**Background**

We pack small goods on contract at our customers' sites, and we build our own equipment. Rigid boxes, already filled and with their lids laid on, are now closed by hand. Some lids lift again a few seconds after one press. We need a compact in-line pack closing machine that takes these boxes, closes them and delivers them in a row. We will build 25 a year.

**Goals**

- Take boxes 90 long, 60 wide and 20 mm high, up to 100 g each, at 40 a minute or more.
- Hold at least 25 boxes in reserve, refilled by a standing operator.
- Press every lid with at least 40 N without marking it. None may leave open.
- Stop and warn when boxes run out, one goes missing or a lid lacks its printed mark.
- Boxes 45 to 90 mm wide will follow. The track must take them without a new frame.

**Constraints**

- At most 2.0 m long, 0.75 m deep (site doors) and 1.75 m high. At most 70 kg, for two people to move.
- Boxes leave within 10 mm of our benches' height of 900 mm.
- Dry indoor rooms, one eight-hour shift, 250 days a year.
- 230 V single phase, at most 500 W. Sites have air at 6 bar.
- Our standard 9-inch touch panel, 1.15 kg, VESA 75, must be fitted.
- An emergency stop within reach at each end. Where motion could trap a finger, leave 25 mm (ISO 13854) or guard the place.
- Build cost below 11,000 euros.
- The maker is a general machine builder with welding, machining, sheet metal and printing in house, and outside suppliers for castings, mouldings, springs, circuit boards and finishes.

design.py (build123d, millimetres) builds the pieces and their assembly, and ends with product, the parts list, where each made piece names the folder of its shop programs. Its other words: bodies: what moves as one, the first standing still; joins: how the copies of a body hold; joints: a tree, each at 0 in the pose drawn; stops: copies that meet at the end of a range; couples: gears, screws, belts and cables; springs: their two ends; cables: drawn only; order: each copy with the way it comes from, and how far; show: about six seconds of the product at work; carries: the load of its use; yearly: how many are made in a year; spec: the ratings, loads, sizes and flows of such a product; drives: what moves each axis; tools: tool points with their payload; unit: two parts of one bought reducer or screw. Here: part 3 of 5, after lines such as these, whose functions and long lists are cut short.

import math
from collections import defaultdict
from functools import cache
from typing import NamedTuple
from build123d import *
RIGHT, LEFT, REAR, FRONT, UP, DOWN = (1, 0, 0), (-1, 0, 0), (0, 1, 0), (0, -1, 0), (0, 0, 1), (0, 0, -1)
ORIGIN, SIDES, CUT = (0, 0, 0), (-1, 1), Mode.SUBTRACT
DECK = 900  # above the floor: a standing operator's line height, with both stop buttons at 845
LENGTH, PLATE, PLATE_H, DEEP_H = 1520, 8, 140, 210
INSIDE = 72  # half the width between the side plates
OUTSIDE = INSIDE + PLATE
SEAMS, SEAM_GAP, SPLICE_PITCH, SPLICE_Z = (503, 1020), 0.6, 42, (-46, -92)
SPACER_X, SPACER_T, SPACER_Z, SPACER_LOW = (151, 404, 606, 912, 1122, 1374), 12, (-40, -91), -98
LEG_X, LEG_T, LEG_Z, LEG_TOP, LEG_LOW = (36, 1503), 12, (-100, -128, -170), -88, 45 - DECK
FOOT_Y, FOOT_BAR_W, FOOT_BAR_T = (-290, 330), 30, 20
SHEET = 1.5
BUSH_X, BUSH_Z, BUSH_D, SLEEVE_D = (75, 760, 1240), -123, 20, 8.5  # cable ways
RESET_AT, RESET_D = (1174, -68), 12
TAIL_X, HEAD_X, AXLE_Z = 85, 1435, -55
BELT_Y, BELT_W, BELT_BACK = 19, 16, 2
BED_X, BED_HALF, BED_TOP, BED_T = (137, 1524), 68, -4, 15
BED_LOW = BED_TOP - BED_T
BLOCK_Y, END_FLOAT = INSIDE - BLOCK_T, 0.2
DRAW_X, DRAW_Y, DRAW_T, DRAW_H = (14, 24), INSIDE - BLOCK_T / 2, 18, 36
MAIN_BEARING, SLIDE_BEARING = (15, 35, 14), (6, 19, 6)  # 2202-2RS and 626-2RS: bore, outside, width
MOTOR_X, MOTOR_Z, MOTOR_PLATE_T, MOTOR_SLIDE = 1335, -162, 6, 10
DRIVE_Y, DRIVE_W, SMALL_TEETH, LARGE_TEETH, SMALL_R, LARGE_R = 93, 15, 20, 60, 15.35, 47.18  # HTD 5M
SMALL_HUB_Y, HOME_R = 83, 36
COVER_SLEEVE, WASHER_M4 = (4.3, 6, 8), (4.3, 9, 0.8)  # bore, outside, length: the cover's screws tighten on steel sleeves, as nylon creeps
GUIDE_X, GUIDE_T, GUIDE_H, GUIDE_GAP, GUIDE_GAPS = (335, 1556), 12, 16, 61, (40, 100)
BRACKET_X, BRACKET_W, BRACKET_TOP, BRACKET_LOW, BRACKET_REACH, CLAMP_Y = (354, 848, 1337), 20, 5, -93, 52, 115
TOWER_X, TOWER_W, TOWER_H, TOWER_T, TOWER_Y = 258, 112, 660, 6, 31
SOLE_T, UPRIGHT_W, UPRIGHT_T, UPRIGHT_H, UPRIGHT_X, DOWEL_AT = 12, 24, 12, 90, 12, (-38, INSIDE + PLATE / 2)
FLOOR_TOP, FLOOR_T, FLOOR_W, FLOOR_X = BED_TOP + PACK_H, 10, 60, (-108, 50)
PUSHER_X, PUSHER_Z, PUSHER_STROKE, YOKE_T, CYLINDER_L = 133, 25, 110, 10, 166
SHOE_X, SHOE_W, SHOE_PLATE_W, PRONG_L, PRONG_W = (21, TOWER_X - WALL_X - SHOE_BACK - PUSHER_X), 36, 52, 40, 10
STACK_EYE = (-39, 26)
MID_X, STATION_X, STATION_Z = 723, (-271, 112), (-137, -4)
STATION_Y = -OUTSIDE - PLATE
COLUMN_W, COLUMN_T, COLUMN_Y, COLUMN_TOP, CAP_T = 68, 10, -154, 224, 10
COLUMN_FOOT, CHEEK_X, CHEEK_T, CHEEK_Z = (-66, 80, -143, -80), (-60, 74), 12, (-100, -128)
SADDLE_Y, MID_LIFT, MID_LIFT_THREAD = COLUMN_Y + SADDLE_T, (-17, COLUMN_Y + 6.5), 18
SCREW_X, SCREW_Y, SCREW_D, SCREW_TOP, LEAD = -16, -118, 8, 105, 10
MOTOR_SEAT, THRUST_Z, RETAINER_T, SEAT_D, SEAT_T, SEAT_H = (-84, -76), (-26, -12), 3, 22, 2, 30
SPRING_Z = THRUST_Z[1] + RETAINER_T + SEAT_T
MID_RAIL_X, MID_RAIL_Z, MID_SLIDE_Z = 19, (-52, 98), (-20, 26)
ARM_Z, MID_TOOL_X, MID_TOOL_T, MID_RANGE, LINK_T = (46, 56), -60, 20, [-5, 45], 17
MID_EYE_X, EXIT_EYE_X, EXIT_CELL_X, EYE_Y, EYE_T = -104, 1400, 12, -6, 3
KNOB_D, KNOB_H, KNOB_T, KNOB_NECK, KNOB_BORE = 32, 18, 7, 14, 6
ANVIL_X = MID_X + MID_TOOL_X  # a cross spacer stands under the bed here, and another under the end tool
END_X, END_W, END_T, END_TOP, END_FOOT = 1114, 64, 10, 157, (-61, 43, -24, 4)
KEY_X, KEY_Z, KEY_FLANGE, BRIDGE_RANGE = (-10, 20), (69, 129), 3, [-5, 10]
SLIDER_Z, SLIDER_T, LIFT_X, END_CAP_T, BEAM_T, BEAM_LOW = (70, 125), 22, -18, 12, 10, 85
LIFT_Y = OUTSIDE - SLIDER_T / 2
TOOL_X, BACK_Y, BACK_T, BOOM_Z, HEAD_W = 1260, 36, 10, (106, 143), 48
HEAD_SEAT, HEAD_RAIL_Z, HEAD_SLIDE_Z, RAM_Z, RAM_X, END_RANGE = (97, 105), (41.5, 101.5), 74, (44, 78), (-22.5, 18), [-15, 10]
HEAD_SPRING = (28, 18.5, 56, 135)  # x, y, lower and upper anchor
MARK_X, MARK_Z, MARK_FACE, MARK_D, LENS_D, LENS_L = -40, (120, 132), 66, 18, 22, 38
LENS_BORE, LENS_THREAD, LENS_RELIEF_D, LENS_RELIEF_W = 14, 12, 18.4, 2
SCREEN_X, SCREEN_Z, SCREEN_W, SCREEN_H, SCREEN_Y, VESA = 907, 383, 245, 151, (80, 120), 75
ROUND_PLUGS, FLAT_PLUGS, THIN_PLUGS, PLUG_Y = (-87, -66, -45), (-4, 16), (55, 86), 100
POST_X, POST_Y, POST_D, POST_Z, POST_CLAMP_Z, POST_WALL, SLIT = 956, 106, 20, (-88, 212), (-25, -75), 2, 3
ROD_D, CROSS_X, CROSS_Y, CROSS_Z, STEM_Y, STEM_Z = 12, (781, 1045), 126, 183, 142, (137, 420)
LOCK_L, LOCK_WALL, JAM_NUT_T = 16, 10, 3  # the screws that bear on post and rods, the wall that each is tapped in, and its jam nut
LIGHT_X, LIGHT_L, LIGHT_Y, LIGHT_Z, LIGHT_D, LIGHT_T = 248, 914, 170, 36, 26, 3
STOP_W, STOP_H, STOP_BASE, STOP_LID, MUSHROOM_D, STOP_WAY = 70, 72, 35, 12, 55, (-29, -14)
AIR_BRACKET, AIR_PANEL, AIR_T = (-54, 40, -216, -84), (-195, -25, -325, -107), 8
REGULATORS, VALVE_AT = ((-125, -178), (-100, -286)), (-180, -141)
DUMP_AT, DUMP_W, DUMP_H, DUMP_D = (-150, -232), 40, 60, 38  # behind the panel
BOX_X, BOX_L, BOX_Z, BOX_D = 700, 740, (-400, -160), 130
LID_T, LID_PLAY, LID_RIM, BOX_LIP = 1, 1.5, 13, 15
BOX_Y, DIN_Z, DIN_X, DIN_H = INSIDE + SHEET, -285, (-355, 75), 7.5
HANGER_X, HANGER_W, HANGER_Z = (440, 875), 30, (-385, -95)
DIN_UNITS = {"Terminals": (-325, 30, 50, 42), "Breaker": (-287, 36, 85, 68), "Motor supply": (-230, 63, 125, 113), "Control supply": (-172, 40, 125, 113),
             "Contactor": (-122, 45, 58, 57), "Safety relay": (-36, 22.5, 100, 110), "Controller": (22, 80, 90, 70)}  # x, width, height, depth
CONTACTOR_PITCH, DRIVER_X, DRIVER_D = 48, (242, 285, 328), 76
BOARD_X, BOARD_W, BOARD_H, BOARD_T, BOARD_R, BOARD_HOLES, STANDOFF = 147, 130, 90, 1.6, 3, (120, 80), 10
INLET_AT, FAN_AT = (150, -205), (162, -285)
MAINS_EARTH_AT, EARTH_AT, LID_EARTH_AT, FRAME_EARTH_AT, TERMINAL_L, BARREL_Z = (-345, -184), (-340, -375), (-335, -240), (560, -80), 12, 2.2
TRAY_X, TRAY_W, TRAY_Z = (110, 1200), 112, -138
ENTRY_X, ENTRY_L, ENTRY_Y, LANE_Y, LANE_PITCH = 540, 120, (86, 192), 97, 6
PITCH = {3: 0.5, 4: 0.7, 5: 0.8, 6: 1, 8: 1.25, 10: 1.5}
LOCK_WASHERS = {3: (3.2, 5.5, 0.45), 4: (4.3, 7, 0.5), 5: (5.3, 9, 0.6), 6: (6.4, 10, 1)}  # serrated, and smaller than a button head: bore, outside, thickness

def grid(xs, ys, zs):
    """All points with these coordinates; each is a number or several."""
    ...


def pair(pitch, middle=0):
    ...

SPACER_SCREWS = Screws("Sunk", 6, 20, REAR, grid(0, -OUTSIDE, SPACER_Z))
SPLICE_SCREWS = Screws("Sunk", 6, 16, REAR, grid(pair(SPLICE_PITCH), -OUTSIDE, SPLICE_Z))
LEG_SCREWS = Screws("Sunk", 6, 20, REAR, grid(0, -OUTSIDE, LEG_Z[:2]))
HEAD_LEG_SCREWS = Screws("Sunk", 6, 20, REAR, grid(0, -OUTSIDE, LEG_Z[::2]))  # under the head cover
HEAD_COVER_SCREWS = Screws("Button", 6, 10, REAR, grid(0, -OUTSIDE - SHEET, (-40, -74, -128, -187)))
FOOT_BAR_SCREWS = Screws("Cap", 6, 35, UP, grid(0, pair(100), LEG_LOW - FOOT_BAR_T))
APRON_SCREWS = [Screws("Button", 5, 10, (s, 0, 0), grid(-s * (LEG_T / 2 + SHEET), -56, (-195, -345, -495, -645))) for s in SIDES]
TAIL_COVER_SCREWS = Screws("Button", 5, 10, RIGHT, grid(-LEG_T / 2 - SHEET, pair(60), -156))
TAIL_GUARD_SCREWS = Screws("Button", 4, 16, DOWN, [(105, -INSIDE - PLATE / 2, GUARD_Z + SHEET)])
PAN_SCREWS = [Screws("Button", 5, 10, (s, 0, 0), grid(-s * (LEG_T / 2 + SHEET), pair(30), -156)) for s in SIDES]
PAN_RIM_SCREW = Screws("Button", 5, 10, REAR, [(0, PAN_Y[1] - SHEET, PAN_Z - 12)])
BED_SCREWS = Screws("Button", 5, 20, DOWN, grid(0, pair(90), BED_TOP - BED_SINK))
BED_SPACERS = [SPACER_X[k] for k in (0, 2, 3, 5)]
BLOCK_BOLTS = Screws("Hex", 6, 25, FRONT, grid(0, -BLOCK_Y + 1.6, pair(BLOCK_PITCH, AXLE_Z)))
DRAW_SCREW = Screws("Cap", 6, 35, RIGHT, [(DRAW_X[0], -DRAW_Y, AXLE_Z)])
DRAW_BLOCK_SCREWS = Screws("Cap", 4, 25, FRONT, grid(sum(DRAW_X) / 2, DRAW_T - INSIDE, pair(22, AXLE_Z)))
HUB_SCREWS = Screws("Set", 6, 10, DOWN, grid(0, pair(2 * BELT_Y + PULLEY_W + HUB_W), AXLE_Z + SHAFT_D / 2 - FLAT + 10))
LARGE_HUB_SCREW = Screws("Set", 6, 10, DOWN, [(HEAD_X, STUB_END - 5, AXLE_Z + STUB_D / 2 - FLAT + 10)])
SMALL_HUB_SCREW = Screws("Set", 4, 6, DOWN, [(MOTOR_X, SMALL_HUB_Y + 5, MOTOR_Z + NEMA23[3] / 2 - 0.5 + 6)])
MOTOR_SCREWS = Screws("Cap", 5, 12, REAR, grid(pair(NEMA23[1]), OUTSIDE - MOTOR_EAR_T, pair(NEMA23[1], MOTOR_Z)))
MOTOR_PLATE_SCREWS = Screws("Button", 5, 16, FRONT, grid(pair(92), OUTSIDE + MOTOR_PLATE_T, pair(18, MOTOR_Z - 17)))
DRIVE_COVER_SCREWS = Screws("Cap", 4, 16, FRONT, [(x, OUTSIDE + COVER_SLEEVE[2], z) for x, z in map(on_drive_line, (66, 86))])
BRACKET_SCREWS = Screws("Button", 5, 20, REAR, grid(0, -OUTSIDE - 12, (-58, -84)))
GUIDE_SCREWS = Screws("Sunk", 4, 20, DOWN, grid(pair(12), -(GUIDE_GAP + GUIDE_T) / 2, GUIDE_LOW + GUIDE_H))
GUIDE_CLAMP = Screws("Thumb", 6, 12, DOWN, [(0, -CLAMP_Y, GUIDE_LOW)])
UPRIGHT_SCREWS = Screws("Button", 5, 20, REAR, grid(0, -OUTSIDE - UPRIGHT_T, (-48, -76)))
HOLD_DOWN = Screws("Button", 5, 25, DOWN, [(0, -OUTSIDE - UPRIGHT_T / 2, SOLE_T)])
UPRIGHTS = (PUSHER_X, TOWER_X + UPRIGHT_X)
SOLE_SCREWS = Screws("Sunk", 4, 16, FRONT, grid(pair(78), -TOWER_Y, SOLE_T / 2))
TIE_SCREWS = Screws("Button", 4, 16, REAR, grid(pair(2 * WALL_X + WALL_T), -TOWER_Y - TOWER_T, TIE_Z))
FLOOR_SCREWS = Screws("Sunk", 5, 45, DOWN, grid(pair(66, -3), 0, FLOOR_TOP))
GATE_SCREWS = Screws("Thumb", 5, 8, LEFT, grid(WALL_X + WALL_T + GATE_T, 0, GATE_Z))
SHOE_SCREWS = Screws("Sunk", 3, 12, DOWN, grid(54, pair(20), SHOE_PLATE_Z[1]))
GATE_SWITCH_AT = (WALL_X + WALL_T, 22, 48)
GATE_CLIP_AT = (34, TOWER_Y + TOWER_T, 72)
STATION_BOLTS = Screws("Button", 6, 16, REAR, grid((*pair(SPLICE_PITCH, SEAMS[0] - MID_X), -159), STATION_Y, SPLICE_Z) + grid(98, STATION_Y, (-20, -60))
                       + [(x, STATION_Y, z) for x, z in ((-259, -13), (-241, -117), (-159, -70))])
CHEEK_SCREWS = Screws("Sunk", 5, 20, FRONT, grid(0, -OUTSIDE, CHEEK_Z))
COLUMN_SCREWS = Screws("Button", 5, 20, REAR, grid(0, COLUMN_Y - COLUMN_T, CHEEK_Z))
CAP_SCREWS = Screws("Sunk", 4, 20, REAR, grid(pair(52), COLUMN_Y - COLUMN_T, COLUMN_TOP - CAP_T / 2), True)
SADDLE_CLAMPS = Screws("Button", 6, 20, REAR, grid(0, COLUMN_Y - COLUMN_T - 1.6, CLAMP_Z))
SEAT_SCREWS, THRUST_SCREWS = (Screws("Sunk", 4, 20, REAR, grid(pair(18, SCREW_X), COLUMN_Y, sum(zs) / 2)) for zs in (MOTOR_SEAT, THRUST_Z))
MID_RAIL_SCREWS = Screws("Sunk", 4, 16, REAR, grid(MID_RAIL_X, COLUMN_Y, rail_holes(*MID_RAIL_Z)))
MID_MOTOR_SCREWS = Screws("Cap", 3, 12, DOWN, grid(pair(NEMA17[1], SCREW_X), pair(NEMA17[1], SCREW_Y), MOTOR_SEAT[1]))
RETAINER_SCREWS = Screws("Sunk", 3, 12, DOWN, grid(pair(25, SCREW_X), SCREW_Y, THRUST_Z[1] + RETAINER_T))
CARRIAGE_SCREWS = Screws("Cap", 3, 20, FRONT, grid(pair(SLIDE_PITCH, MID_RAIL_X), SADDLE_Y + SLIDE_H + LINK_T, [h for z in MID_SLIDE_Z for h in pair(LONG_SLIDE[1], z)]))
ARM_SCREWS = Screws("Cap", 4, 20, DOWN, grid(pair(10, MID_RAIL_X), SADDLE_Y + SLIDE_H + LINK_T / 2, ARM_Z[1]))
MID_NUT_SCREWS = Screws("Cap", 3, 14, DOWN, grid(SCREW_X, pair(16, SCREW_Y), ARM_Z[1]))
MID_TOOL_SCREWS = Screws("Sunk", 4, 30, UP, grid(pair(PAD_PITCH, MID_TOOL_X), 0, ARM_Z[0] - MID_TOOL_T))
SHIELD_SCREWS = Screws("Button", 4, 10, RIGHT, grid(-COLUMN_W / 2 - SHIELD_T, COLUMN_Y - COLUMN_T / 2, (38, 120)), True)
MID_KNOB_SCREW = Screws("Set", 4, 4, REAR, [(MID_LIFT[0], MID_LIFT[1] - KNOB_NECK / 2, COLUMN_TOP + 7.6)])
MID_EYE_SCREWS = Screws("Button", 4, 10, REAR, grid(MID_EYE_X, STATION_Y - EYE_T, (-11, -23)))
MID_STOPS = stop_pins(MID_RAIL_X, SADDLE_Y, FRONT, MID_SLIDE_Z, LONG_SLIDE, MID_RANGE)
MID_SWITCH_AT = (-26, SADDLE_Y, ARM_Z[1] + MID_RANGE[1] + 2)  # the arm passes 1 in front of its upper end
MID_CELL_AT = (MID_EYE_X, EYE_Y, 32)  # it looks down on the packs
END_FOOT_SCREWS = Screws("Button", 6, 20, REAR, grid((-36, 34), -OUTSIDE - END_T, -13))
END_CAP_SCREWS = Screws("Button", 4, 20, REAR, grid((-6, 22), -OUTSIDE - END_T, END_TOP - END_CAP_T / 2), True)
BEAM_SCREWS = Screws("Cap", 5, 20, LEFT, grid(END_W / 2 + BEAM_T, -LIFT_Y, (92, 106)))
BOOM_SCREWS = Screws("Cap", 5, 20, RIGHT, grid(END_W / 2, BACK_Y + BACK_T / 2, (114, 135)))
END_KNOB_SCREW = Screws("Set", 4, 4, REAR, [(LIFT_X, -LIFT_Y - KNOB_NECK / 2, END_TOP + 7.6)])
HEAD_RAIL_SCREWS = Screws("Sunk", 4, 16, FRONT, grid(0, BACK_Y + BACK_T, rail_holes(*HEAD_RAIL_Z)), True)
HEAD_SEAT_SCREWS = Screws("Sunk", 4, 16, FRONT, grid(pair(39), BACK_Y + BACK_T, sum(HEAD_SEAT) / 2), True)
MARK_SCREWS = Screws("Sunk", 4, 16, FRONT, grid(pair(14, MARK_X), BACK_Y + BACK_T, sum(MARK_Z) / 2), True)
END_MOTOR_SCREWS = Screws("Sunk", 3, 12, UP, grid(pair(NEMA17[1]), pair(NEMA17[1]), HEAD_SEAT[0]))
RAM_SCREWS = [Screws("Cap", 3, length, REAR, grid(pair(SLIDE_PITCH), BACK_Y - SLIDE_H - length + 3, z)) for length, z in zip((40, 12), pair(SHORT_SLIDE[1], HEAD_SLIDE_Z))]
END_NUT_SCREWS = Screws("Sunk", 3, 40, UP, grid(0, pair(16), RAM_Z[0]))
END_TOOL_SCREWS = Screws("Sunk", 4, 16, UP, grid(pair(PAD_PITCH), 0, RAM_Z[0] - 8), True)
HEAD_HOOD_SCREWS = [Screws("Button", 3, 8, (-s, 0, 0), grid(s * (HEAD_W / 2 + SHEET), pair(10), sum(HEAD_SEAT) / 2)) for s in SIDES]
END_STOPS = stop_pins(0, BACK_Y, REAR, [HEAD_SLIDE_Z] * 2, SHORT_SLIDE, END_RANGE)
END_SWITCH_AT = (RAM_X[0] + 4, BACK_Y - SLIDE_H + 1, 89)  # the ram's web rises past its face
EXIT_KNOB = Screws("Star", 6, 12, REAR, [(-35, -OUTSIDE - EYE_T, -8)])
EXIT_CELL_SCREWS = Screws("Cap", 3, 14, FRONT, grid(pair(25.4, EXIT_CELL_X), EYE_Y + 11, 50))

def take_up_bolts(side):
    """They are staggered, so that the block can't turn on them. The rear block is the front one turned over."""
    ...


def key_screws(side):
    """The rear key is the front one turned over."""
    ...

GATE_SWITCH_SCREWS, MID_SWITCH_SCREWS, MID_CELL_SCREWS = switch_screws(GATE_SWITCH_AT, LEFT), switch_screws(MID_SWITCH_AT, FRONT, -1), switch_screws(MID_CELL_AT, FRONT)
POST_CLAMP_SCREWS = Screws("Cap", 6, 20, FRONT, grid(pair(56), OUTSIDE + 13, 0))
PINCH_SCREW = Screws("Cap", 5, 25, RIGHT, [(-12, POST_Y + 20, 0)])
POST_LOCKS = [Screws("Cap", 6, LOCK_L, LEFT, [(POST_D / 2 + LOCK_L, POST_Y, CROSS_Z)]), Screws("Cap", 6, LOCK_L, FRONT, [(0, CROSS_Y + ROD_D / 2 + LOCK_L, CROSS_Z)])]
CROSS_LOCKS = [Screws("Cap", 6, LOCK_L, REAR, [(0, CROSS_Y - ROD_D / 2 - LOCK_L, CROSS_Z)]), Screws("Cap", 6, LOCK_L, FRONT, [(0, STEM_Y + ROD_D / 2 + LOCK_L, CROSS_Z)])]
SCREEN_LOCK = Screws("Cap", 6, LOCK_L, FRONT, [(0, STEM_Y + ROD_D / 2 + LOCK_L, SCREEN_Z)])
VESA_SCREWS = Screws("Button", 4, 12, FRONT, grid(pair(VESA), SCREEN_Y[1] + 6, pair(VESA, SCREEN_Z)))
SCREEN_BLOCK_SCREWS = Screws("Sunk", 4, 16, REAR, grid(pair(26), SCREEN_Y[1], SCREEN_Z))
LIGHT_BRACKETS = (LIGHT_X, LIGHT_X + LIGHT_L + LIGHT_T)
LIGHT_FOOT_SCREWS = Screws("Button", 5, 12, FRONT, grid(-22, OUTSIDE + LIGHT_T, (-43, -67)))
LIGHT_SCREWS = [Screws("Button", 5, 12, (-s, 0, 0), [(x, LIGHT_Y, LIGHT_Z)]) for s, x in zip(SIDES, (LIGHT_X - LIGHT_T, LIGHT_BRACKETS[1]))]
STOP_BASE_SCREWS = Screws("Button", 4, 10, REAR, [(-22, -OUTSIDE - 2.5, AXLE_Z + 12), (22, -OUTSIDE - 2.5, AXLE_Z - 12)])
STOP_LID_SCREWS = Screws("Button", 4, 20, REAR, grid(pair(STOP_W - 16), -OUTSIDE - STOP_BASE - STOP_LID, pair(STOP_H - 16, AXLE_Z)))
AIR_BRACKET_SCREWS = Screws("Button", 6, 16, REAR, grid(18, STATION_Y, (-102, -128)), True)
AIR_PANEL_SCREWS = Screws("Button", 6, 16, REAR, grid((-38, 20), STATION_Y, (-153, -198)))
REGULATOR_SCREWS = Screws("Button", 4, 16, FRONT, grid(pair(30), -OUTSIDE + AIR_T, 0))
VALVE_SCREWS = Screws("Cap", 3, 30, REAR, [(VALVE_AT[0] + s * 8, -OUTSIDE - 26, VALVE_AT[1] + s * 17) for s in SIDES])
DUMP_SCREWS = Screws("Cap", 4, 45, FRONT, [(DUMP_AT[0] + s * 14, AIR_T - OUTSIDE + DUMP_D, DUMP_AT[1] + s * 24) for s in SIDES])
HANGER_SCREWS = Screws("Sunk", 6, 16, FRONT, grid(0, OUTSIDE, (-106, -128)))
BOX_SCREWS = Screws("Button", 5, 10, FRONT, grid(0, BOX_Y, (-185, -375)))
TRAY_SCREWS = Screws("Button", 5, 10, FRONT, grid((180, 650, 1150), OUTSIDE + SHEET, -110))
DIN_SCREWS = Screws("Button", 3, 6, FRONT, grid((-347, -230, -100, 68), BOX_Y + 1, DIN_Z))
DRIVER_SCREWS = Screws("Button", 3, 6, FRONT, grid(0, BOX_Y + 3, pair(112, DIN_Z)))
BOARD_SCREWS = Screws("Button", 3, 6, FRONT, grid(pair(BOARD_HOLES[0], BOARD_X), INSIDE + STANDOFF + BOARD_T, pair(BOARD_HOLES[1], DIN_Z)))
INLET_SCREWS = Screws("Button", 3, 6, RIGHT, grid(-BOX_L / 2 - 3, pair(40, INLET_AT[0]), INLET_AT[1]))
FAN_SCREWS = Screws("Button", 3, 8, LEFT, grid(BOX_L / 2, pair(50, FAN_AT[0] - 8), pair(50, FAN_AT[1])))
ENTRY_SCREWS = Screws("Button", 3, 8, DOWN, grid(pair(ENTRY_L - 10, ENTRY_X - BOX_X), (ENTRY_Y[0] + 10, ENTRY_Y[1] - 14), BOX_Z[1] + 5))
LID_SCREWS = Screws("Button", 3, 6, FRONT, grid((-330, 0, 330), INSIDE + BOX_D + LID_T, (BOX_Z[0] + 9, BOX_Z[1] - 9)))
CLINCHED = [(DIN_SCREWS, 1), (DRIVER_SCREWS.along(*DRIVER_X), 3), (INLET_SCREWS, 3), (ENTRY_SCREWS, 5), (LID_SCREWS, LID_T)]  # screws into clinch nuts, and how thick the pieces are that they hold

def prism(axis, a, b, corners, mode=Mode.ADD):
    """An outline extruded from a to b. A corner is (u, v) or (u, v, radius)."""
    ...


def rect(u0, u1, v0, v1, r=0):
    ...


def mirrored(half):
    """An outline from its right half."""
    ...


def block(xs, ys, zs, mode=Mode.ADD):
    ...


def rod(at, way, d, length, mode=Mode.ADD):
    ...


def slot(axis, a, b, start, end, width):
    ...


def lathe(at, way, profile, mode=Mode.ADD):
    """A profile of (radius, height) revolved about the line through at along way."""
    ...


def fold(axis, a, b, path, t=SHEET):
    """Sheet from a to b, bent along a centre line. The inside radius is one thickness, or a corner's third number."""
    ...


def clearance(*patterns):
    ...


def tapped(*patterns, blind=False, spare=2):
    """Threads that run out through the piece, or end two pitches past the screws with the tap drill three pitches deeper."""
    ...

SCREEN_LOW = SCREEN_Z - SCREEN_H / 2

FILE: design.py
def make_light_tube():
    with BuildPart() as tube:
        rod(ORIGIN, RIGHT, LIGHT_D, LIGHT_L)
        for x, way in ((0, RIGHT), (LIGHT_L, LEFT)):
            rod((x, 0, 0), way, 5, 9, CUT)
    return tube.part


def stop_shell(y0, y1, room):
    """One half of the stop button's box, with a post in each corner."""
    prism("Y", y0, y1, rect(*pair(STOP_W), *pair(STOP_H, AXLE_Z), 5))
    prism("Y", *room, rect(*pair(STOP_W - 5), *pair(STOP_H - 5, AXLE_Z), 2.5), CUT)
    for x, _, z in STOP_LID_SCREWS.points:
        rod((x, y0, z), REAR, 12, y1 - y0)


def make_stop_box():
    with BuildPart() as base:
        stop_shell(-OUTSIDE - STOP_BASE, -OUTSIDE, (-OUTSIDE - STOP_BASE, -OUTSIDE - 2.5))
        clearance(STOP_BASE_SCREWS)
        for p in STOP_LID_SCREWS.points:
            rod(p, REAR, 4, STOP_LID_SCREWS.length + 1.4, CUT)
        rod((STOP_WAY[0], -OUTSIDE, AXLE_Z + STOP_WAY[1]), FRONT, 6.4, 2.5, CUT)
    return base.part


STOP_FACE = -OUTSIDE - STOP_BASE - STOP_LID


def make_stop_lid():
    with BuildPart() as lid:
        stop_shell(STOP_FACE, STOP_FACE + STOP_LID, (STOP_FACE + 2.5, STOP_FACE + STOP_LID))
        clearance(STOP_LID_SCREWS)
        rod((0, STOP_FACE, AXLE_Z), REAR, 22.3, 2.5, CUT)
    return lid.part


def make_stop_button():
    """The panel lies at z = 0, with the contact block behind it."""
    r = MUSHROOM_D / 2
    with BuildPart() as button:
        with BuildSketch(Plane.XZ):
            with BuildLine():
                Polyline((0, 31), (0, -32), (11, -32), (11, 0), (15, 0), (15, 10), (11, 10), (11, 14), (r, 17), (r, 22))
                RadiusArc((0, 31), (r, 22), 48)
            make_face()
        revolve(axis=Axis.Z)
    return button.part


def make_air_bracket():
    with BuildPart() as bracket:
        prism("Y", STATION_Y, -OUTSIDE, rect(*AIR_BRACKET, 4))
        clearance(AIR_BRACKET_SCREWS, AIR_PANEL_SCREWS)
    return bracket.part


def regulator_screws():
    return REGULATOR_SCREWS._replace(points=[(x + u, y, z + v) for u, v in REGULATORS for x, y, z in REGULATOR_SCREWS.points])


def make_air_panel():
    x0, x1, low, top = AIR_PANEL
    tab = (LEG_X[0] - LEG_T / 2 - 1, AIR_BRACKET[2], -PLATE_H - 3)
    with BuildPart() as panel:
        prism("Y", -OUTSIDE, AIR_T - OUTSIDE, [(x0, low, 5), (x1 - 18, low, 5), (x1 - 18, tab[1], 5), (tab[0], tab[1], 4), (tab[0], tab[2], 3), (x1, tab[2], 3), (x1, top, 5), (x0, top, 5)])
        tapped(AIR_PANEL_SCREWS, VALVE_SCREWS, DUMP_SCREWS)
        clearance(regulator_screws())
        rod((VALVE_AT[0], -OUTSIDE, VALVE_AT[1]), REAR, SLEEVE_D, AIR_T, CUT)
    return panel.part


REGULATOR_Y = -OUTSIDE - 25


def make_regulator():
    with BuildPart() as regulator:
        prism("Z", -25, 25, rect(-25, 25, REGULATOR_Y - 25, -OUTSIDE, 6))
        lathe((0, REGULATOR_Y, 25), UP, [(0, 0), (16, 0), (16, 14), (20, 16), (19, 46), (15, 50), (0, 50)])
        for s in SIDES:  # push-in fittings
            rod((s * 25, REGULATOR_Y, 0), (s, 0, 0), 13, 14)
        rod((0, REGULATOR_Y - 25, 0), REAR, 10, 9, CUT)
        for p in REGULATOR_SCREWS.points:
            rod(p, FRONT, 4, REGULATOR_SCREWS.length + 2 * PITCH[4], CUT)
    return regulator.part


def make_gauge():
    with BuildPart() as gauge:
        lathe(ORIGIN, UP, [(0, -7), (5, -7), (5, 0), (7, 0), (7, 4), (25, 4), (25, 20), (23, 20), (23, 17), (0, 17)])
        prism("Z", 17, 18, [(-14, 12), (3, -5), (5, -2)])
    return gauge.part


VALVE_PORTS = [(VALVE_AT[0], -OUTSIDE - 38, z) for z in pair(16, VALVE_AT[1])]


def make_valve():
    x, z = VALVE_AT
    with BuildPart() as valve:
        prism("Y", -OUTSIDE - 26, -OUTSIDE, rect(*pair(24, x), *pair(44, z), 2))
        for port in VALVE_PORTS:
            rod(port, REAR, 9, 12)
        rod((x - 12, -OUTSIDE - 13, z - 8), LEFT, 11, 12)
        for p in VALVE_SCREWS.points:
            rod(p, REAR, 3.2, 26, CUT)
    return valve.part


DUMP_Y = (AIR_T - OUTSIDE, AIR_T - OUTSIDE + DUMP_D)
DUMP_PORTS = [(DUMP_AT[0] - DUMP_W / 2 - 14, sum(DUMP_Y) / 2, z) for z in pair(28, DUMP_AT[1])]
DUMP_PLUG = (DUMP_AT[0] + 9, DUMP_Y[1] + 15, DUMP_AT[1] + 14)


def make_dump_valve():
    """Inlet and outlet at the left, silencer below, coil and lockable knob at the back"""
    x, z = DUMP_AT
    with BuildPart() as valve:
        prism("Y", *DUMP_Y, rect(*pair(DUMP_W, x), *pair(DUMP_H, z), 3))
        for port in DUMP_PORTS:
            rod(port, RIGHT, 13, 14)
        rod((x, sum(DUMP_Y) / 2, z - DUMP_H / 2), DOWN, 14, 22)
        prism("Y", DUMP_Y[1], DUMP_Y[1] + 30, rect(DUMP_PLUG[0] - 22, DUMP_PLUG[0], *pair(28, DUMP_PLUG[2]), 2))
        lathe((x + 4, DUMP_Y[1], z - 16), REAR, [(0, 0), (6, 0), (6, 8), (10, 10), (10, 20), (0, 20)])
        clearance(DUMP_SCREWS)
    return valve.part


# ---------------------------------------------------------------- control box and cable tray

def make_hanger():
    with BuildPart() as hanger:
        block(pair(HANGER_W), (INSIDE - PLATE, INSIDE), HANGER_Z)
        tapped(HANGER_SCREWS, BOX_SCREWS, PAN_RIM_SCREW)
    return hanger.part


def pan(half, z0, z1, back, rim, t, lip=0):
    """A panel at y = back with four flanges that reach to y = rim; half, z0 and z1 are its outside. The long flanges may end in a lip that turns inward."""
    y, x, low, top = back + math.copysign(t / 2, rim - back), half - t / 2, z0 + t / 2, z1 - t / 2
    ends = [[(rim - t / 2, z), (rim - t / 2, z + s * (lip - t / 2))] if lip else [(rim, z)] for s, z in ((1, low), (-1, top))]
    fold("Z", z0 + 2 * t + 0.5, z1 - 2 * t - 0.5, [(-x, rim), (-x, y), (x, y), (x, rim)], t)
    fold("X", 2 * t + 0.5 - half, half - 2 * t - 0.5, [*ends[0][::-1], (y, low), (y, top), *ends[1]], t)


def make_control_box():
    half, left, right = BOX_L / 2, (-BOX_L / 2, SHEET - BOX_L / 2), (BOX_L / 2 - SHEET, BOX_L / 2)
    with BuildPart() as box:
        pan(half, *BOX_Z, INSIDE, INSIDE + BOX_D, SHEET, BOX_LIP)
        clearance(BOX_SCREWS.along(*[x - BOX_X for x in HANGER_X]), FAN_SCREWS)
        for s, held in CLINCHED:
            for p in s.points:
                rod(Vector(p) + Vector(s.way) * held, s.way, 4.2, SHEET, CUT)
        for x, _, z in BOARD_SCREWS.points:
            rod((x, INSIDE, z), REAR, 4.2, SHEET, CUT)
        for x, z in (MAINS_EARTH_AT, EARTH_AT):
            rod((x, INSIDE, z), REAR, 4, SHEET, CUT)
        prism("Z", BOX_Z[1] - SHEET, BOX_Z[1], rect(*pair(ENTRY_L - 24, ENTRY_X - BOX_X), ENTRY_Y[0] + 4, ENTRY_Y[1] - 4, 4), CUT)
        prism("X", *left, rect(*pair(28.4, INLET_AT[0]), *pair(47.4, INLET_AT[1]), 1), CUT)
        for k in range(-2, 3):  # the fan blows in at the right, and the air leaves at the left
            slot("X", *right, (FAN_AT[0] - 26, FAN_AT[1] + 9 * k), (FAN_AT[0] + 10, FAN_AT[1] + 9 * k), 5)
            slot("X", *left, (FAN_AT[0] - 60, FAN_AT[1] + 20 + 9 * k), (FAN_AT[0] + 10, FAN_AT[1] + 20 + 9 * k), 5)
    return box.part


def make_box_lid():
    over, rim = LID_T + LID_PLAY, INSIDE + BOX_D
    with BuildPart() as lid:
        pan(BOX_L / 2 + over, BOX_Z[0] - over, BOX_Z[1] + over, rim + LID_T, rim - LID_RIM, LID_T)
        clearance(LID_SCREWS)
        rod((LID_EARTH_AT[0], rim, LID_EARTH_AT[1]), REAR, 4, LID_T, CUT)
    return lid.part


def make_din_rail():
    """IEC 60715, 35 x 7.5."""
    with BuildPart() as rail:
        prism("X", *DIN_X, [(BOX_Y + v, DIN_Z + u) for u, v in mirrored([(13.5, 0), (13.5, DIN_H - 1), (17.5, DIN_H - 1), (17.5, DIN_H), (12.5, DIN_H), (12.5, 1)])])
        clearance(DIN_SCREWS)
    return rail.part


@cache
def make_din_unit(name):
    """A unit with a clip for the rail, whose face lies at y = 0."""
    _, wide, high, deep = DIN_UNITS[name]
    with BuildPart() as unit:
        prism("X", *pair(wide), [(-4, -high / 2), (0.75 * deep, -high / 2), (0.75 * deep, 9 - high / 2), (deep, 9 - high / 2), (deep, high / 2 - 9), (0.75 * deep, high / 2 - 9), (0.75 * deep, high / 2), (-4, high / 2)])
        prism("X", *pair(wide), [(v, u) for u, v in mirrored([(18, -4), (16.9, -1.6), (16.9, -1.05), (17.55, -1.05), (17.55, 0)])], CUT)
        block(pair(wide), (-4, 12), (-20.5, -19), CUT)
    return unit.part


def make_driver():
    with BuildPart() as driver:
        block(pair(34), (BOX_Y, BOX_Y + 3), pair(120, DIN_Z))
        block(pair(34), (BOX_Y, BOX_Y + DRIVER_D - 10), pair(100, DIN_Z))
        block((2, 14), (BOX_Y, BOX_Y + DRIVER_D), pair(90, DIN_Z))
        for x in (-14, -9, -4):
            block(pair(2.5, x), (BOX_Y + 8, BOX_Y + DRIVER_D), pair(100, DIN_Z), CUT)
        clearance(DRIVER_SCREWS)
    return driver.part


def make_field_board():
    with BuildPart() as board:
        prism("Z", 0, BOARD_T, rect(*pair(BOARD_W), *pair(BOARD_H), BOARD_R))
        for p in grid(pair(BOARD_HOLES[0]), pair(BOARD_HOLES[1]), 0):
            rod(p, UP, 3.2, BOARD_T, CUT)
    return board.part


def make_inlet():
    x = -BOX_L / 2
    with BuildPart() as inlet:
        prism("X", x - 3, x, rect(*pair(48, INLET_AT[0]), *pair(56, INLET_AT[1]), 5))
        prism("X", x, x + 45, rect(*pair(28, INLET_AT[0]), *pair(47, INLET_AT[1]), 1))
        prism("X", x - 3, x + 14, [(INLET_AT[0] + u, INLET_AT[1] + v) for u, v in mirrored([(12, -20), (12, -9), (7, -4)])], CUT)  # IEC 60320 C14
        prism("X", x - 6, x - 3, rect(*pair(18, INLET_AT[0]), INLET_AT[1] + 9, INLET_AT[1] + 21, 1))
        clearance(INLET_SCREWS._replace(length=3))
    return inlet.part


def make_fan():
    x, y, z = BOX_L / 2 - SHEET, FAN_AT[0] - 8, FAN_AT[1]
    with BuildPart() as fan:
        prism("X", x - 15, x, rect(*pair(60, y), *pair(60, z), 4))
        lathe((x, y, z), LEFT, rect(13, 28, 0, 15), CUT)
        block((x - 15, x - 12), pair(58, y), pair(4, z))
        block((x - 15, x - 12), pair(4, y), pair(58, z))
        for p in FAN_SCREWS.points:
            rod(p, LEFT, 3, 9, CUT)
    return fan.part


def make_reset_button():
    with BuildPart() as button:
        lathe(ORIGIN, UP, [(0, -24), (RESET_D / 2, -24), (RESET_D / 2, 0), (7, 0), (7, 1.5), (4.5, 1.5), (4.5, 3.5), (0, 3.5)])
    return button.part


def lane(k):
    return LANE_Y + LANE_PITCH * k


def entry_hole(side, k):
    """Where the cable in lane k that comes from the left (-1) or the right (1) drops into the box."""
    return ENTRY_X + side * (14 + 14 * (k % 2)), lane(k)


LEFT_LANES, RIGHT_LANES = [5, 5, 3.5, 3.5, 4, 4, 4, 3, 2.5], [8, 3.5, 8, 3.5, 8, 3.5, 6, 3, 6, 5, 6, 5, 3.5, 5, 5]  # cable diameters


def make_entry_plate():
    with BuildPart() as plate:
        prism("Z", BOX_Z[1], BOX_Z[1] + 5, rect(*pair(ENTRY_L, ENTRY_X - BOX_X), ENTRY_Y[0], ENTRY_Y[1] - 4, 4))
        for side, sizes in zip(SIDES, (LEFT_LANES, RIGHT_LANES)):
            for k, d in enumerate(sizes):
                x, y = entry_hole(side, k)
                rod((x - BOX_X, y, BOX_Z[1]), UP, d + 0.3, 5, CUT)
        clearance(ENTRY_SCREWS)
    return plate.part


def make_cable_tray():
    y0, y1, z = OUTSIDE + SHEET / 2, OUTSIDE + TRAY_W, TRAY_Z + SHEET / 2
    with BuildPart() as tray:
        fold("X", *TRAY_X, [(y0, -102), (y0, z), (y1, z), (y1, z + 16)])
        prism("Z", TRAY_Z, TRAY_Z + SHEET, rect(*pair(ENTRY_L + 10, ENTRY_X), y0 + 7, y1 - 6, 5), CUT)
        block(pair(BUSH_D + 8, BUSH_X[1]), (OUTSIDE, OUTSIDE + 8), (TRAY_Z, BUSH_Z + BUSH_D / 2 + 4), CUT)
        clearance(TRAY_SCREWS)
    return tray.part


# ---------------------------------------------------------------- where each copy goes, in the order of assembly

PLACES, BODIES, JOINS, FASTENERS = defaultdict(list), defaultdict(list, frame=[]), [], {}


def at(x=0, side=-1):
    """The datum of a station; for the rear side it is turned half round."""
    return Pos(x, 0, 0) * Rot(0, 0, 180 * (side > 0))


def facing(point, way):
    return Location(Plane(point, z_dir=way))


def place(piece, *places, body="frame"):
    first = len(PLACES[piece])
    PLACES[piece] += [Pos(0, 0, DECK) * p for p in places or [Pos()]]
    names = [f"{piece}-{k + 1}" for k in range(first, len(PLACES[piece]))]
    BODIES[body] += names
    return names


def put(names, way=None, travel=60):
    return {"put": names, "from": way, "travel": travel} if way else {"put": names}


def fit(piece, places, way=None, travel=60, body="frame"):
    return put(place(piece, *(places if isinstance(places, list) else [places]), body=body), way, travel)


def drive(s, body="frame", travel=None):
    name, back = f"{s.kind} screw M{s.d}x{s.length}" + " black" * s.black, tuple(-v for v in s.way)
    FASTENERS[name] = s
    return fit(name, [facing(p, back) for p in s.points], back, travel or s.length + 2, body)


def under_heads(piece, s, way, offset, travel=15, body="frame"):
    """Washers or nuts on the screws of a pattern, this far along their shanks."""
    return fit(piece, [facing(Vector(p) + Vector(s.way) * offset, s.way) for p in s.points], way, travel, body)


def locked(*patterns, body="frame"):
    """Screws through sheet stretch too little to stay tight, so each sits on a serrated lock washer."""
    seated = [s.lifted(LOCK_WASHERS[s.d][2]) for s in patterns]
    return [step for s in seated for step in (under_heads(f"Lock washer M{s.d}", s, tuple(-v for v in s.way), 0, s.length + 2, body), drive(s, body))]


def reach_in(s, *moves):
    """Locked screws in a corner, which come to their holes by these moves, told from the hole outward."""
    return [{"put": step["put"], "path": [[-v * (s.length + 2) for v in s.way], *moves]} for step in locked(s)]


def built(name, steps, way, travel=80):
    """A group that is put together on the bench, then fitted."""
    return [{"group": name, "steps": steps}, put([f"@{name}"], way, travel)]


def join(kind, a, b):
    JOINS.extend([p, q, kind] for p in a for q in b)

def bearing(size, point, way, body, travel=30, housing="frame"):
    """Both rings go in together; gives the step, the inner ring and the outer ring."""
    inner, outer = place(f"{size} bearing inner", facing(point, way), body=body), place(f"{size} bearing outer", facing(point, way), body=housing)
    return put(inner + outer, way, travel), inner, outer


def outward(side):
    return (0, side, 0)


def blocks(side):
    """The take-up block and the bearing block of one side. The belts are tightened and tracked last, from outside, by the two draw screws."""
    inward, over, screw = outward(-side), Pos(0, 0, 2 * AXLE_Z * (side > 0)) * Rot(180 * (side > 0), 0, 0), DRAW_SCREW.on(side)
    sliding, fixed = take_up_bolts(side).along(TAIL_X), BLOCK_BOLTS.on(side).along(HEAD_X)
    take_up = [fit("Draw block", over), drive(screw), under_heads("Thin nut M6", screw, RIGHT, DRAW_X[1] - DRAW_X[0]), fit("Take-up block", at(TAIL_X) * over, RIGHT, 30)]
    return ([*built(f"{'rear' if side > 0 else 'front'} take-up", take_up, inward), drive(DRAW_BLOCK_SCREWS.on(side)), under_heads("Guide sleeve", sliding, inward, 1.6, 20),
             under_heads("Large washer M6", sliding, inward, 0), drive(sliding)],
            [fit("Bearing block", at(HEAD_X, side), inward), under_heads("Washer M6", fixed, inward, 0), drive(fixed)])


def rear_frame():
    spacers, (tail, head) = (*SPACER_X, ANVIL_X, TOOL_X), blocks(1)
    steps = [fit("Rear middle plate", at(SEAMS[0])), fit("Rear tail plate", at(), LEFT), fit("Rear drive plate", at(SEAMS[1]), RIGHT),
             fit("Splice plate", [at(x, 1) for x in SEAMS], FRONT), drive(SPLICE_SCREWS.on(1).along(*SEAMS)),
             fit("Cross spacer", [at(x) for x in spacers], FRONT), drive(SPACER_SCREWS.on(1).along(*spacers)),
             fit("Leg", [at(x) for x in LEG_X], FRONT), drive(LEG_SCREWS.on(1).along(LEG_X[0])), drive(HEAD_LEG_SCREWS.on(1).along(LEG_X[1])),
             fit("Foot bar", [at(x) for x in LEG_X], DOWN), drive(FOOT_BAR_SCREWS.along(*LEG_X)),
             fit("Thin nut M10", [facing(p, DOWN) for p in grid(LEG_X, FOOT_Y, LEG_LOW - FOOT_BAR_T)], DOWN),
             fit("Levelling foot", [Pos(p) for p in grid(LEG_X, FOOT_Y, -DECK)], DOWN),
             fit("Hanger", [at(x) for x in HANGER_X], FRONT), drive(HANGER_SCREWS.along(*HANGER_X)),
             fit("Cable bush", [facing((x, INSIDE, BUSH_Z), REAR) for x in BUSH_X], REAR), *tail, *head,
             fit("Barrel switch", facing((HEAD_X + HOME_R, DRIVE_Y - 2, AXLE_Z), REAR), FRONT), fit("Thin nut M8x1", facing((HEAD_X + HOME_R, INSIDE, AXLE_Z), FRONT), FRONT)]
    for k, plate in enumerate(("tail", "middle", "drive")):
        join("snap", [f"Cable bush-{k + 1}"], [f"Rear {plate} plate-1"])
    return steps


def shaft_group(name, x):
    body, axle = name.lower(), Pos(x, 0, AXLE_Z)
    steps = [fit(f"{name} shaft", axle, body=body), *[fit("Transport pulley", axle * Rot(0, 0, 90 - 90 * s), outward(s), 110, body) for s in SIDES], drive(HUB_SCREWS.along(x), body)]
    for side in SIDES:
        step, inner, _ = bearing("Main", (x, side * BLOCK_Y, AXLE_Z), outward(side), body, 65)
        join("press", inner, [f"{name} shaft-1"])
        steps.append(step)
    return built(f"{body} shaft", steps, FRONT)


def conveyor():
    floor, tail, head, over = FLOOR_SCREWS.along(TOWER_X), Pos(TAIL_X, 0, AXLE_Z), Pos(HEAD_X, 0, AXLE_Z), Rot(0, 180, 0)
    roof = [fit("Floor spacer", [Pos(x, y, BED_TOP) for x, y, _ in floor.points], UP), fit("Magazine floor", at(TOWER_X), UP), drive(floor),
            under_heads("Lock nut M5", floor, DOWN, FLOOR_TOP - BED_LOW)]
    belts = place("Transport belt", *[tail * Pos(0, y, 0) for y in pair(2 * BELT_Y)])
    upper = place("Lug row", tail, body="upper lugs") + place("Lug pair", head, body="head lugs")
    lower = place("Lug row", head * over, body="lower lugs") + place("Lug pair", tail * over, body="tail lugs")
    face, motor, cover = Location(Plane((MOTOR_X, OUTSIDE, MOTOR_Z), x_dir=RIGHT, z_dir=REAR)), Pos(MOTOR_X, 0, MOTOR_Z), DRIVE_COVER_SCREWS.lifted(WASHER_M4[2])
    drive_unit = [put(place("Conveyor motor", face) + place("Conveyor rotor", face, body="conveyor rotor")), fit("Small pulley", motor, REAR, body="conveyor rotor"),
                  drive(SMALL_HUB_SCREW, "conveyor rotor"), fit("Motor plate", at(MOTOR_X), REAR), drive(MOTOR_SCREWS.along(MOTOR_X))]
    return [*shaft_group("Tail", TAIL_X), *shaft_group("Head", HEAD_X), fit("Belt bed", at(SPACER_X[0]), UP, 80), drive(BED_SCREWS.along(*BED_SPACERS)),
            {"put": belts, "in_place": "threaded"}, put(upper, UP), put(lower, FRONT, 120), *roof,
            *built("conveyor drive", drive_unit, REAR, 120), drive(MOTOR_PLATE_SCREWS.along(MOTOR_X)), fit("Large pulley", head, REAR, body="head"), drive(LARGE_HUB_SCREW, "head"),
            {"put": place("Drive belt", motor), "in_place": "wound"}, fit("Drive cover", motor, REAR), under_heads("Cover sleeve", DRIVE_COVER_SCREWS, REAR, 0, 50),
            under_heads("Washer M4", cover, REAR, 0, 50), drive(cover)]


def front_frame():
    join("snap", ["Cable bush-4"], ["Front middle plate-1"])
    for k, plate in enumerate(("Front tail plate", "Front drive plate", "Air panel"), 1):
        join("press", [f"Cable sleeve-{k}"], [f"{plate}-1"])
    ears, (tail, head), (x, z) = [TAIL_GUARD_SCREWS.on(side) for side in SIDES], blocks(-1), RESET_AT
    reset = [fit("Reset button", facing((x, -OUTSIDE, z), FRONT), FRONT), fit("Ring nut 12", facing((x, -INSIDE, z), REAR), REAR, 30)]
    return [fit("Belly pan", at(LEG_X[0]), DOWN, 100), *[step for s, x in zip(PAN_SCREWS, LEG_X) for step in reach_in(s.along(x), [0, 0, -80], [0, -200, 0])], *locked(PAN_RIM_SCREW.along(*HANGER_X)),
            fit("Apron", at(LEG_X[0]), FRONT), *[step for s, x in zip(APRON_SCREWS, LEG_X) for step in reach_in(s.along(x), [0, 20, 0], [0, 0, -80], [0, 240, 0])],
            fit("Splice plate", at(SEAMS[1]), FRONT), fit("Front middle plate", at(SEAMS[0]), FRONT),
            *built("front tail", [fit("Front tail plate", at()), *tail], FRONT), *built("front drive", [fit("Front drive plate", at(SEAMS[1])), *head, *reset], FRONT),
            drive(SPACER_SCREWS.along(*SPACER_X, ANVIL_X, TOOL_X)), drive(SPLICE_SCREWS.along(SEAMS[1])), drive(LEG_SCREWS.along(LEG_X[0])), drive(HEAD_LEG_SCREWS.along(LEG_X[1])),
            fit("Cable bush", facing((BUSH_X[1], -INSIDE, BUSH_Z), FRONT), FRONT),
            fit("Cable sleeve", [facing((x + STOP_WAY[0], -OUTSIDE, AXLE_Z + STOP_WAY[1]), REAR) for x in (TAIL_X, HEAD_X)], FRONT, 15),
            fit("Guard spacer", [Pos(*s.points[0][:2], 0) for s in ears], UP), fit("Tail cover", at(LEG_X[0]), LEFT, 130), *locked(TAIL_COVER_SCREWS.along(LEG_X[0])), *map(drive, ears),
            fit("Head cover", at(LEG_X[1]), RIGHT), *locked(*[HEAD_COVER_SCREWS.on(side).along(LEG_X[1]) for side in SIDES])]


def guide(side):
    body, places = ("front guide", "rear guide")[side > 0], [at(x, side) for x in BRACKET_X]
    bar = [fit("Side guide", Pos(BRACKET_X[0], (GUIDE_GAP + GUIDE_T) * (side > 0), 0), body=body), fit("Guide tongue", places, DOWN, body=body), drive(GUIDE_SCREWS.on(side).along(*BRACKET_X), body)]
    clamps = [GUIDE_CLAMP.on(1).along(*BRACKET_X)] if side > 0 else [GUIDE_CLAMP.along(*BRACKET_X[::2]), GUIDE_CLAMP._replace(kind="Wing").along(BRACKET_X[1])]
    return [fit("Guide bracket", places, outward(side)), drive(BRACKET_SCREWS.on(side).along(*BRACKET_X)), *built(body, bar, UP), *map(drive, clamps)]


def magazine():
    tower, nose = at(TOWER_X), Pos(PUSHER_X - YOKE_T / 2, 0, PUSHER_Z)
    pusher = [fit("Cylinder yoke", at(PUSHER_X)), put(place("Cylinder", nose) + place("Piston rod", nose, body="pusher"), LEFT),
              fit("Thin nut M16x1.5", facing((PUSHER_X + YOKE_T / 2, 0, PUSHER_Z), RIGHT), RIGHT), fit("Thin nut M6", facing((PUSHER_X + SHOE_X[0], 0, PUSHER_Z), LEFT), RIGHT, body="pusher"),
              fit("Pusher shoe", at(PUSHER_X), RIGHT, body="pusher"), fit("Shoe plate", at(PUSHER_X), UP, body="pusher"), drive(SHOE_SCREWS.along(PUSHER_X), "pusher")]
    eye = TOWER_X + STACK_EYE[0], STACK_EYE[1]
    stack = [fit("Tower rear", tower), fit("Tower sole", Pos(TOWER_X, 0, SOLE_T) * Rot(180, 0, 0), REAR), drive(SOLE_SCREWS.on(1).along(TOWER_X)),
             fit("Entry wall", tower, FRONT), fit("Exit wall", tower, FRONT), drive(TIE_SCREWS.on(1).along(TOWER_X)),
             *built("tower front", [fit("Tower front", tower), fit("Tower sole", tower, FRONT), drive(SOLE_SCREWS.along(TOWER_X))], FRONT), drive(TIE_SCREWS.along(TOWER_X)),
             fit("Gate", tower, RIGHT, body="gate"), drive(GATE_SCREWS.along(TOWER_X)),
             fit("Flat photocell", tower * Pos(GATE_SWITCH_AT) * Rot(0, 0, -90), RIGHT), drive(GATE_SWITCH_SCREWS.along(TOWER_X)), fit("Cable clip", tower * Pos(GATE_CLIP_AT), REAR),
             fit("Stack sensor", facing((eye[0], TOWER_Y + 0.5, eye[1]), FRONT), REAR), fit("Thin nut M8x1", facing((eye[0], TOWER_Y + TOWER_T, eye[1]), REAR), REAR)]
    join("press", ["Dowel-1"], ["Front tail plate-1"])
    join("glue", ["Cable clip-1"], ["Tower rear-1"])
    return [*[step for side in SIDES for step in (fit("Upright", [at(x, side) for x in UPRIGHTS], outward(side)), drive(UPRIGHT_SCREWS.on(side).along(*UPRIGHTS)))],
            fit("Dowel", Pos(TOWER_X + DOWEL_AT[0], -DOWEL_AT[1], -8), UP), *built("pusher", pusher, UP), *built("tower", stack, UP),
            *[drive(HOLD_DOWN.on(side).along(*UPRIGHTS)) for side in SIDES]]


def lift_screw(axis, cap_t, set_screw, body):
    """A hand knob with its threaded rod, in a cap whose top lies at the axis's origin. The wave washer keeps it from turning by itself."""
    return [fit("Lift rod", axis * Pos(0, 0, 1.6 + KNOB_H), UP, 100, body), fit("Nylon washer M6", axis, UP), fit("Lift knob", axis * Pos(0, 0, 1.6), UP, body=body), drive(set_screw, body),
            fit("Wave washer M6", axis * facing((0, 0, -cap_t), DOWN), DOWN), fit("Lock nut M6", axis * facing((0, 0, -cap_t - 0.8), DOWN), DOWN, body=body)]


def middle_station():
    here, tool, rotor, saddle = at(MID_X), "middle tool", "middle rotor", "saddle"
    axis, rail, clamps = here * Pos(SCREW_X, SCREW_Y, 0), here * Pos(MID_RAIL_X, SADDLE_Y, 0), SADDLE_CLAMPS.along(MID_X)
    thrust = [bearing("Slide", (MID_X + SCREW_X, SCREW_Y, THRUST_Z[1] - k * SLIDE_BEARING[2]), UP, rotor, housing=saddle)[0] for k in (2, 1)]
    join("clamp", ["Coupling-1"], ["Lead screw-1", "Slide rotor-1"])
    join("glue", ["Cable clip-2"], ["Saddle-1"])
    join("glue", ["Pad-1"], ["Middle tool plate-1"])
    screw = [fit("Thrust block", here, body=saddle), *thrust, fit("Retainer", here, UP, body=saddle), drive(RETAINER_SCREWS.along(MID_X), saddle),
             fit("Spring seat", axis * Pos(0, 0, SPRING_Z - SEAT_T), UP, body=saddle), fit("Lift spring", axis * Pos(0, 0, SPRING_Z), UP, body=saddle),
             put(place("Lead screw", axis, body=rotor) + place("Lead nut", axis * Pos(0, 0, ARM_Z[0] - 3.5), body=tool), UP, 120),
             fit("Lock nut M6", axis * facing((0, 0, THRUST_Z[1] - 2 * SLIDE_BEARING[2]), DOWN), DOWN, body=rotor), fit("Tool arm", here, UP, 80, tool), drive(MID_NUT_SCREWS.along(MID_X), tool)]
    face = axis * Pos(0, 0, MOTOR_SEAT[0])
    motor = [put(place("Slide motor", face, body=saddle) + place("Slide rotor", face, body=rotor)), fit("Motor seat", here, UP, body=saddle), drive(MID_MOTOR_SCREWS.along(MID_X), saddle),
             fit("Coupling", axis * Pos(0, 0, MOTOR_SEAT[1] + 4), UP, body=rotor)]
    press = [fit("Saddle", here, body=saddle),
             put(place("Middle rail", rail * Pos(0, 0, MID_RAIL_Z[0]), body=saddle) + place("Middle carriage", *[rail * Pos(0, 0, z) for z in MID_SLIDE_Z], body=tool), REAR),
             drive(MID_RAIL_SCREWS.along(MID_X), saddle), fit("Stop pin", [here * facing(p, REAR) for p in MID_STOPS.points], REAR, body=saddle),
             fit("Flat switch", here * Pos(MID_SWITCH_AT) * Rot(0, 180, 0), REAR, body=saddle), drive(MID_SWITCH_SCREWS.along(MID_X), saddle),
             fit("Cable clip", here * Pos(*MID_SWITCH_AT[:2], 19), REAR, body=saddle), fit("Carriage block", here, REAR, body=tool), drive(CARRIAGE_SCREWS.along(MID_X), tool),
             *built("lead screw", screw, REAR), drive(THRUST_SCREWS.along(MID_X), saddle), drive(ARM_SCREWS.along(MID_X), tool),
             *built("slide motor", motor, DOWN, 20), drive(SEAT_SCREWS.along(MID_X), saddle),
             fit("Middle tool plate", here, DOWN, body=tool), fit("Pad", here * Pos(MID_TOOL_X, 0, ARM_Z[0] - MID_TOOL_T), DOWN, body=tool), drive(MID_TOOL_SCREWS.along(MID_X), tool)]
    cap = [fit("Column cap", here), *lift_screw(here * Pos(*MID_LIFT, COLUMN_TOP), CAP_T, MID_KNOB_SCREW.along(MID_X), "middle knob")]
    station = [fit("Column", here), *built("middle press", press, REAR), under_heads("Washer M6", clamps, FRONT, 0, body=saddle), drive(clamps, saddle),
               *built("column cap", cap, UP), drive(CAP_SCREWS.along(MID_X)), fit("Finger shield", here, LEFT), *locked(SHIELD_SCREWS.along(MID_X)),
               fit("Cheek", [at(MID_X + x) for x in CHEEK_X], REAR), drive(COLUMN_SCREWS.along(*CHEEK_X).along(MID_X)),
               fit("Station plate", here, DOWN, 150), drive(CHEEK_SCREWS.along(*CHEEK_X).along(MID_X))]
    return [*built("middle station", station, UP, 200), drive(STATION_BOLTS.along(MID_X)), fit("Middle eye bracket", here, UP), *locked(MID_EYE_SCREWS.along(MID_X)),
            fit("Flat photocell", here * Pos(MID_CELL_AT), UP), drive(MID_CELL_SCREWS.along(MID_X))]


def end_column(side):
    rear, knob = side > 0, ("front knob", "rear knob")[side > 0]
    axis = Pos(END_X + LIFT_X, side * LIFT_Y, END_TOP) * Rot(0, 0, 180 * rear)
    cap = [fit("End cap", Pos(END_X, 2 * LIFT_Y * rear, 0)), *lift_screw(axis, END_CAP_T, END_KNOB_SCREW.on(side).along(END_X), knob)]
    return [fit("End column", Pos(END_X, (2 * OUTSIDE + END_T) * rear, 0), outward(side)), fit("Guide key", Pos(END_X, 0, sum(KEY_Z) * rear) * Rot(180 * rear, 0, 0), outward(side), body="bridge"),
            drive(key_screws(side).along(END_X), "bridge"), *built(knob, cap, UP), drive(END_CAP_SCREWS.on(side).along(END_X))]


def end_station():
    here, head, tool, bridge = at(END_X), at(TOOL_X), "end tool", "bridge"
    rail, face, (x, y, low, high) = Pos(TOOL_X, BACK_Y, 0) * Rot(0, 0, 180), Pos(TOOL_X, 0, HEAD_SEAT[1]) * Rot(180, 0, 0), HEAD_SPRING
    join("glue", ["Pad-2"], ["End tool plate-1"])
    motor = [put(place("Head motor", face, body=bridge) + place("Motor screw", face, body="end rotor") + place("Motor nut", Pos(TOOL_X, 0, RAM_Z[1]), body=tool)),
             fit("Head seat", head, DOWN, body=bridge), drive(END_MOTOR_SCREWS.along(TOOL_X), bridge)]
    sensor = [fit("Sensor holder", head, body=bridge), fit("Mark sensor", head * Pos(MARK_X, 0, MARK_FACE), UP, 80, bridge),
              fit("Thin nut M18x1", head * Pos(MARK_X, 0, MARK_Z[1]), UP, body=bridge), fit("Lens tube", head * Pos(MARK_X, 0, MARK_FACE + LENS_THREAD - LENS_L), DOWN, body=bridge)]
    station = [fit("Boom", head, body=bridge), put(place("Head rail", rail * Pos(0, 0, HEAD_RAIL_Z[0]), body=bridge) + place("Head carriage", rail * Pos(0, 0, HEAD_SLIDE_Z), body=tool), FRONT),
               drive(HEAD_RAIL_SCREWS.along(TOOL_X), bridge), fit("Stop pin", [head * facing(p, FRONT) for p in END_STOPS.points], FRONT, body=bridge),
               fit("Barrel switch", head * facing(END_SWITCH_AT, FRONT), REAR, body=bridge), fit("Thin nut M8x1", head * facing((END_SWITCH_AT[0], BACK_Y + BACK_T, END_SWITCH_AT[2]), REAR), REAR, body=bridge),
               fit("Ram", head, FRONT, body=tool), *[drive(s.along(TOOL_X), tool) for s in RAM_SCREWS],
               *built("head motor", motor, UP), drive(HEAD_SEAT_SCREWS.along(TOOL_X), bridge), drive(END_NUT_SCREWS.along(TOOL_X), tool),
               fit("Short anchor", head * facing((RAM_X[1], y, low), RIGHT), RIGHT, body=tool), fit("Long anchor", head * facing((x, BACK_Y, high), FRONT), FRONT, body=bridge),
               fit("Head spring", head * Pos(x, y, low + 1.5), RIGHT, body=bridge), fit("Head hood", head, FRONT, body=bridge), *locked(*[s.along(TOOL_X) for s in HEAD_HOOD_SCREWS], body=bridge),
               fit("End tool plate", head, DOWN, body=tool), fit("Pad", head * Pos(0, 0, RAM_Z[0] - 8), DOWN, body=tool), drive(END_TOOL_SCREWS.along(TOOL_X), tool),
               *built("mark sensor", sensor, LEFT, 30), drive(MARK_SCREWS.along(TOOL_X), bridge),
               fit("Bridge beam", here, LEFT, body=bridge), drive(BOOM_SCREWS.along(END_X), bridge), fit("Slider", [here, here * Pos(0, 2 * LIFT_Y, 0)], LEFT, body=bridge),
               *[drive(BEAM_SCREWS.on(side).along(END_X), bridge) for side in SIDES], *end_column(-1), *end_column(1)]
    return [*built("end station", station, UP), *[drive(END_FOOT_SCREWS.on(side).along(END_X)) for side in SIDES],
            fit("Exit eye bracket", at(EXIT_EYE_X), UP), drive(EXIT_KNOB.along(EXIT_EYE_X)), fit("Photocell", Pos(EXIT_EYE_X + EXIT_CELL_X, EYE_Y, 50) * Rot(0, -90, 0), UP), drive(EXIT_CELL_SCREWS.along(EXIT_EYE_X))]


def raised(s, z):
    return s._replace(points=[(x, y, h + z) for x, y, h in s.points])


def jammed(name, *patterns):
    """Screws that bear with their tips. Each goes in with its thin nut, which is then run down on to the clamp."""
    return [step for k, s in enumerate(patterns, 1)
            for step in built(f"{name} {k}", [drive(s), under_heads("Thin nut M6", s, s.way, LOCK_L - LOCK_WALL - JAM_NUT_T, LOCK_L)], tuple(-v for v in s.way), LOCK_L)]


def screen_and_light():
    here = at(SCREEN_X)
    join("clamp", ["Post clamp-1", "Post clamp-2"], ["Post-1"])
    join("press", ["Post cap-1"], ["Post-1"])
    join("glue", ["Screen bezel-1", "Display-1"], ["Screen case-1"])
    screen = [put(place("Screen case", here) + place("Screen bezel", here) + place("Display", here)),
              *built("screen mount", [fit("Screen plate", here), fit("Screen block", here, REAR), drive(SCREEN_BLOCK_SCREWS.along(SCREEN_X))], REAR), drive(VESA_SCREWS.along(SCREEN_X)),
              *[fit(name, [here * Pos(x, PLUG_Y, SCREEN_LOW) for x in xs], DOWN, 10) for name, xs in (("Large plug", ROUND_PLUGS), ("Middle plug", FLAT_PLUGS), ("Small plug", THIN_PLUGS))]]
    return [fit("Post clamp", [Pos(POST_X, 0, z) for z in POST_CLAMP_Z], REAR), *[drive(raised(POST_CLAMP_SCREWS, z).along(POST_X)) for z in POST_CLAMP_Z],
            fit("Post", Pos(POST_X, POST_Y, POST_Z[0]), UP, 100), *[drive(raised(PINCH_SCREW, z).along(POST_X)) for z in POST_CLAMP_Z],
            fit("Post cross clamp", at(POST_X), UP), fit("Post cap", Pos(POST_X, POST_Y, POST_Z[1]), UP), fit("Cross rod", Pos(CROSS_X[0], CROSS_Y, CROSS_Z), LEFT, 130),
            *jammed("post lock", *[s.along(POST_X) for s in POST_LOCKS]), fit("Rod cross clamp", here, LEFT, 150), fit("Screen stem", Pos(SCREEN_X, STEM_Y, STEM_Z[0]), UP, 80),
            *jammed("cross lock", *[s.along(SCREEN_X) for s in CROSS_LOCKS]), *built("screen", screen, UP), *jammed("screen lock", SCREEN_LOCK.along(SCREEN_X)),
            fit("Light bracket", [at(x) for x in LIGHT_BRACKETS], REAR), *locked(LIGHT_FOOT_SCREWS.along(*LIGHT_BRACKETS)), fit("Light tube", Pos(LIGHT_X, LIGHT_Y, LIGHT_Z), REAR), *locked(*LIGHT_SCREWS)]
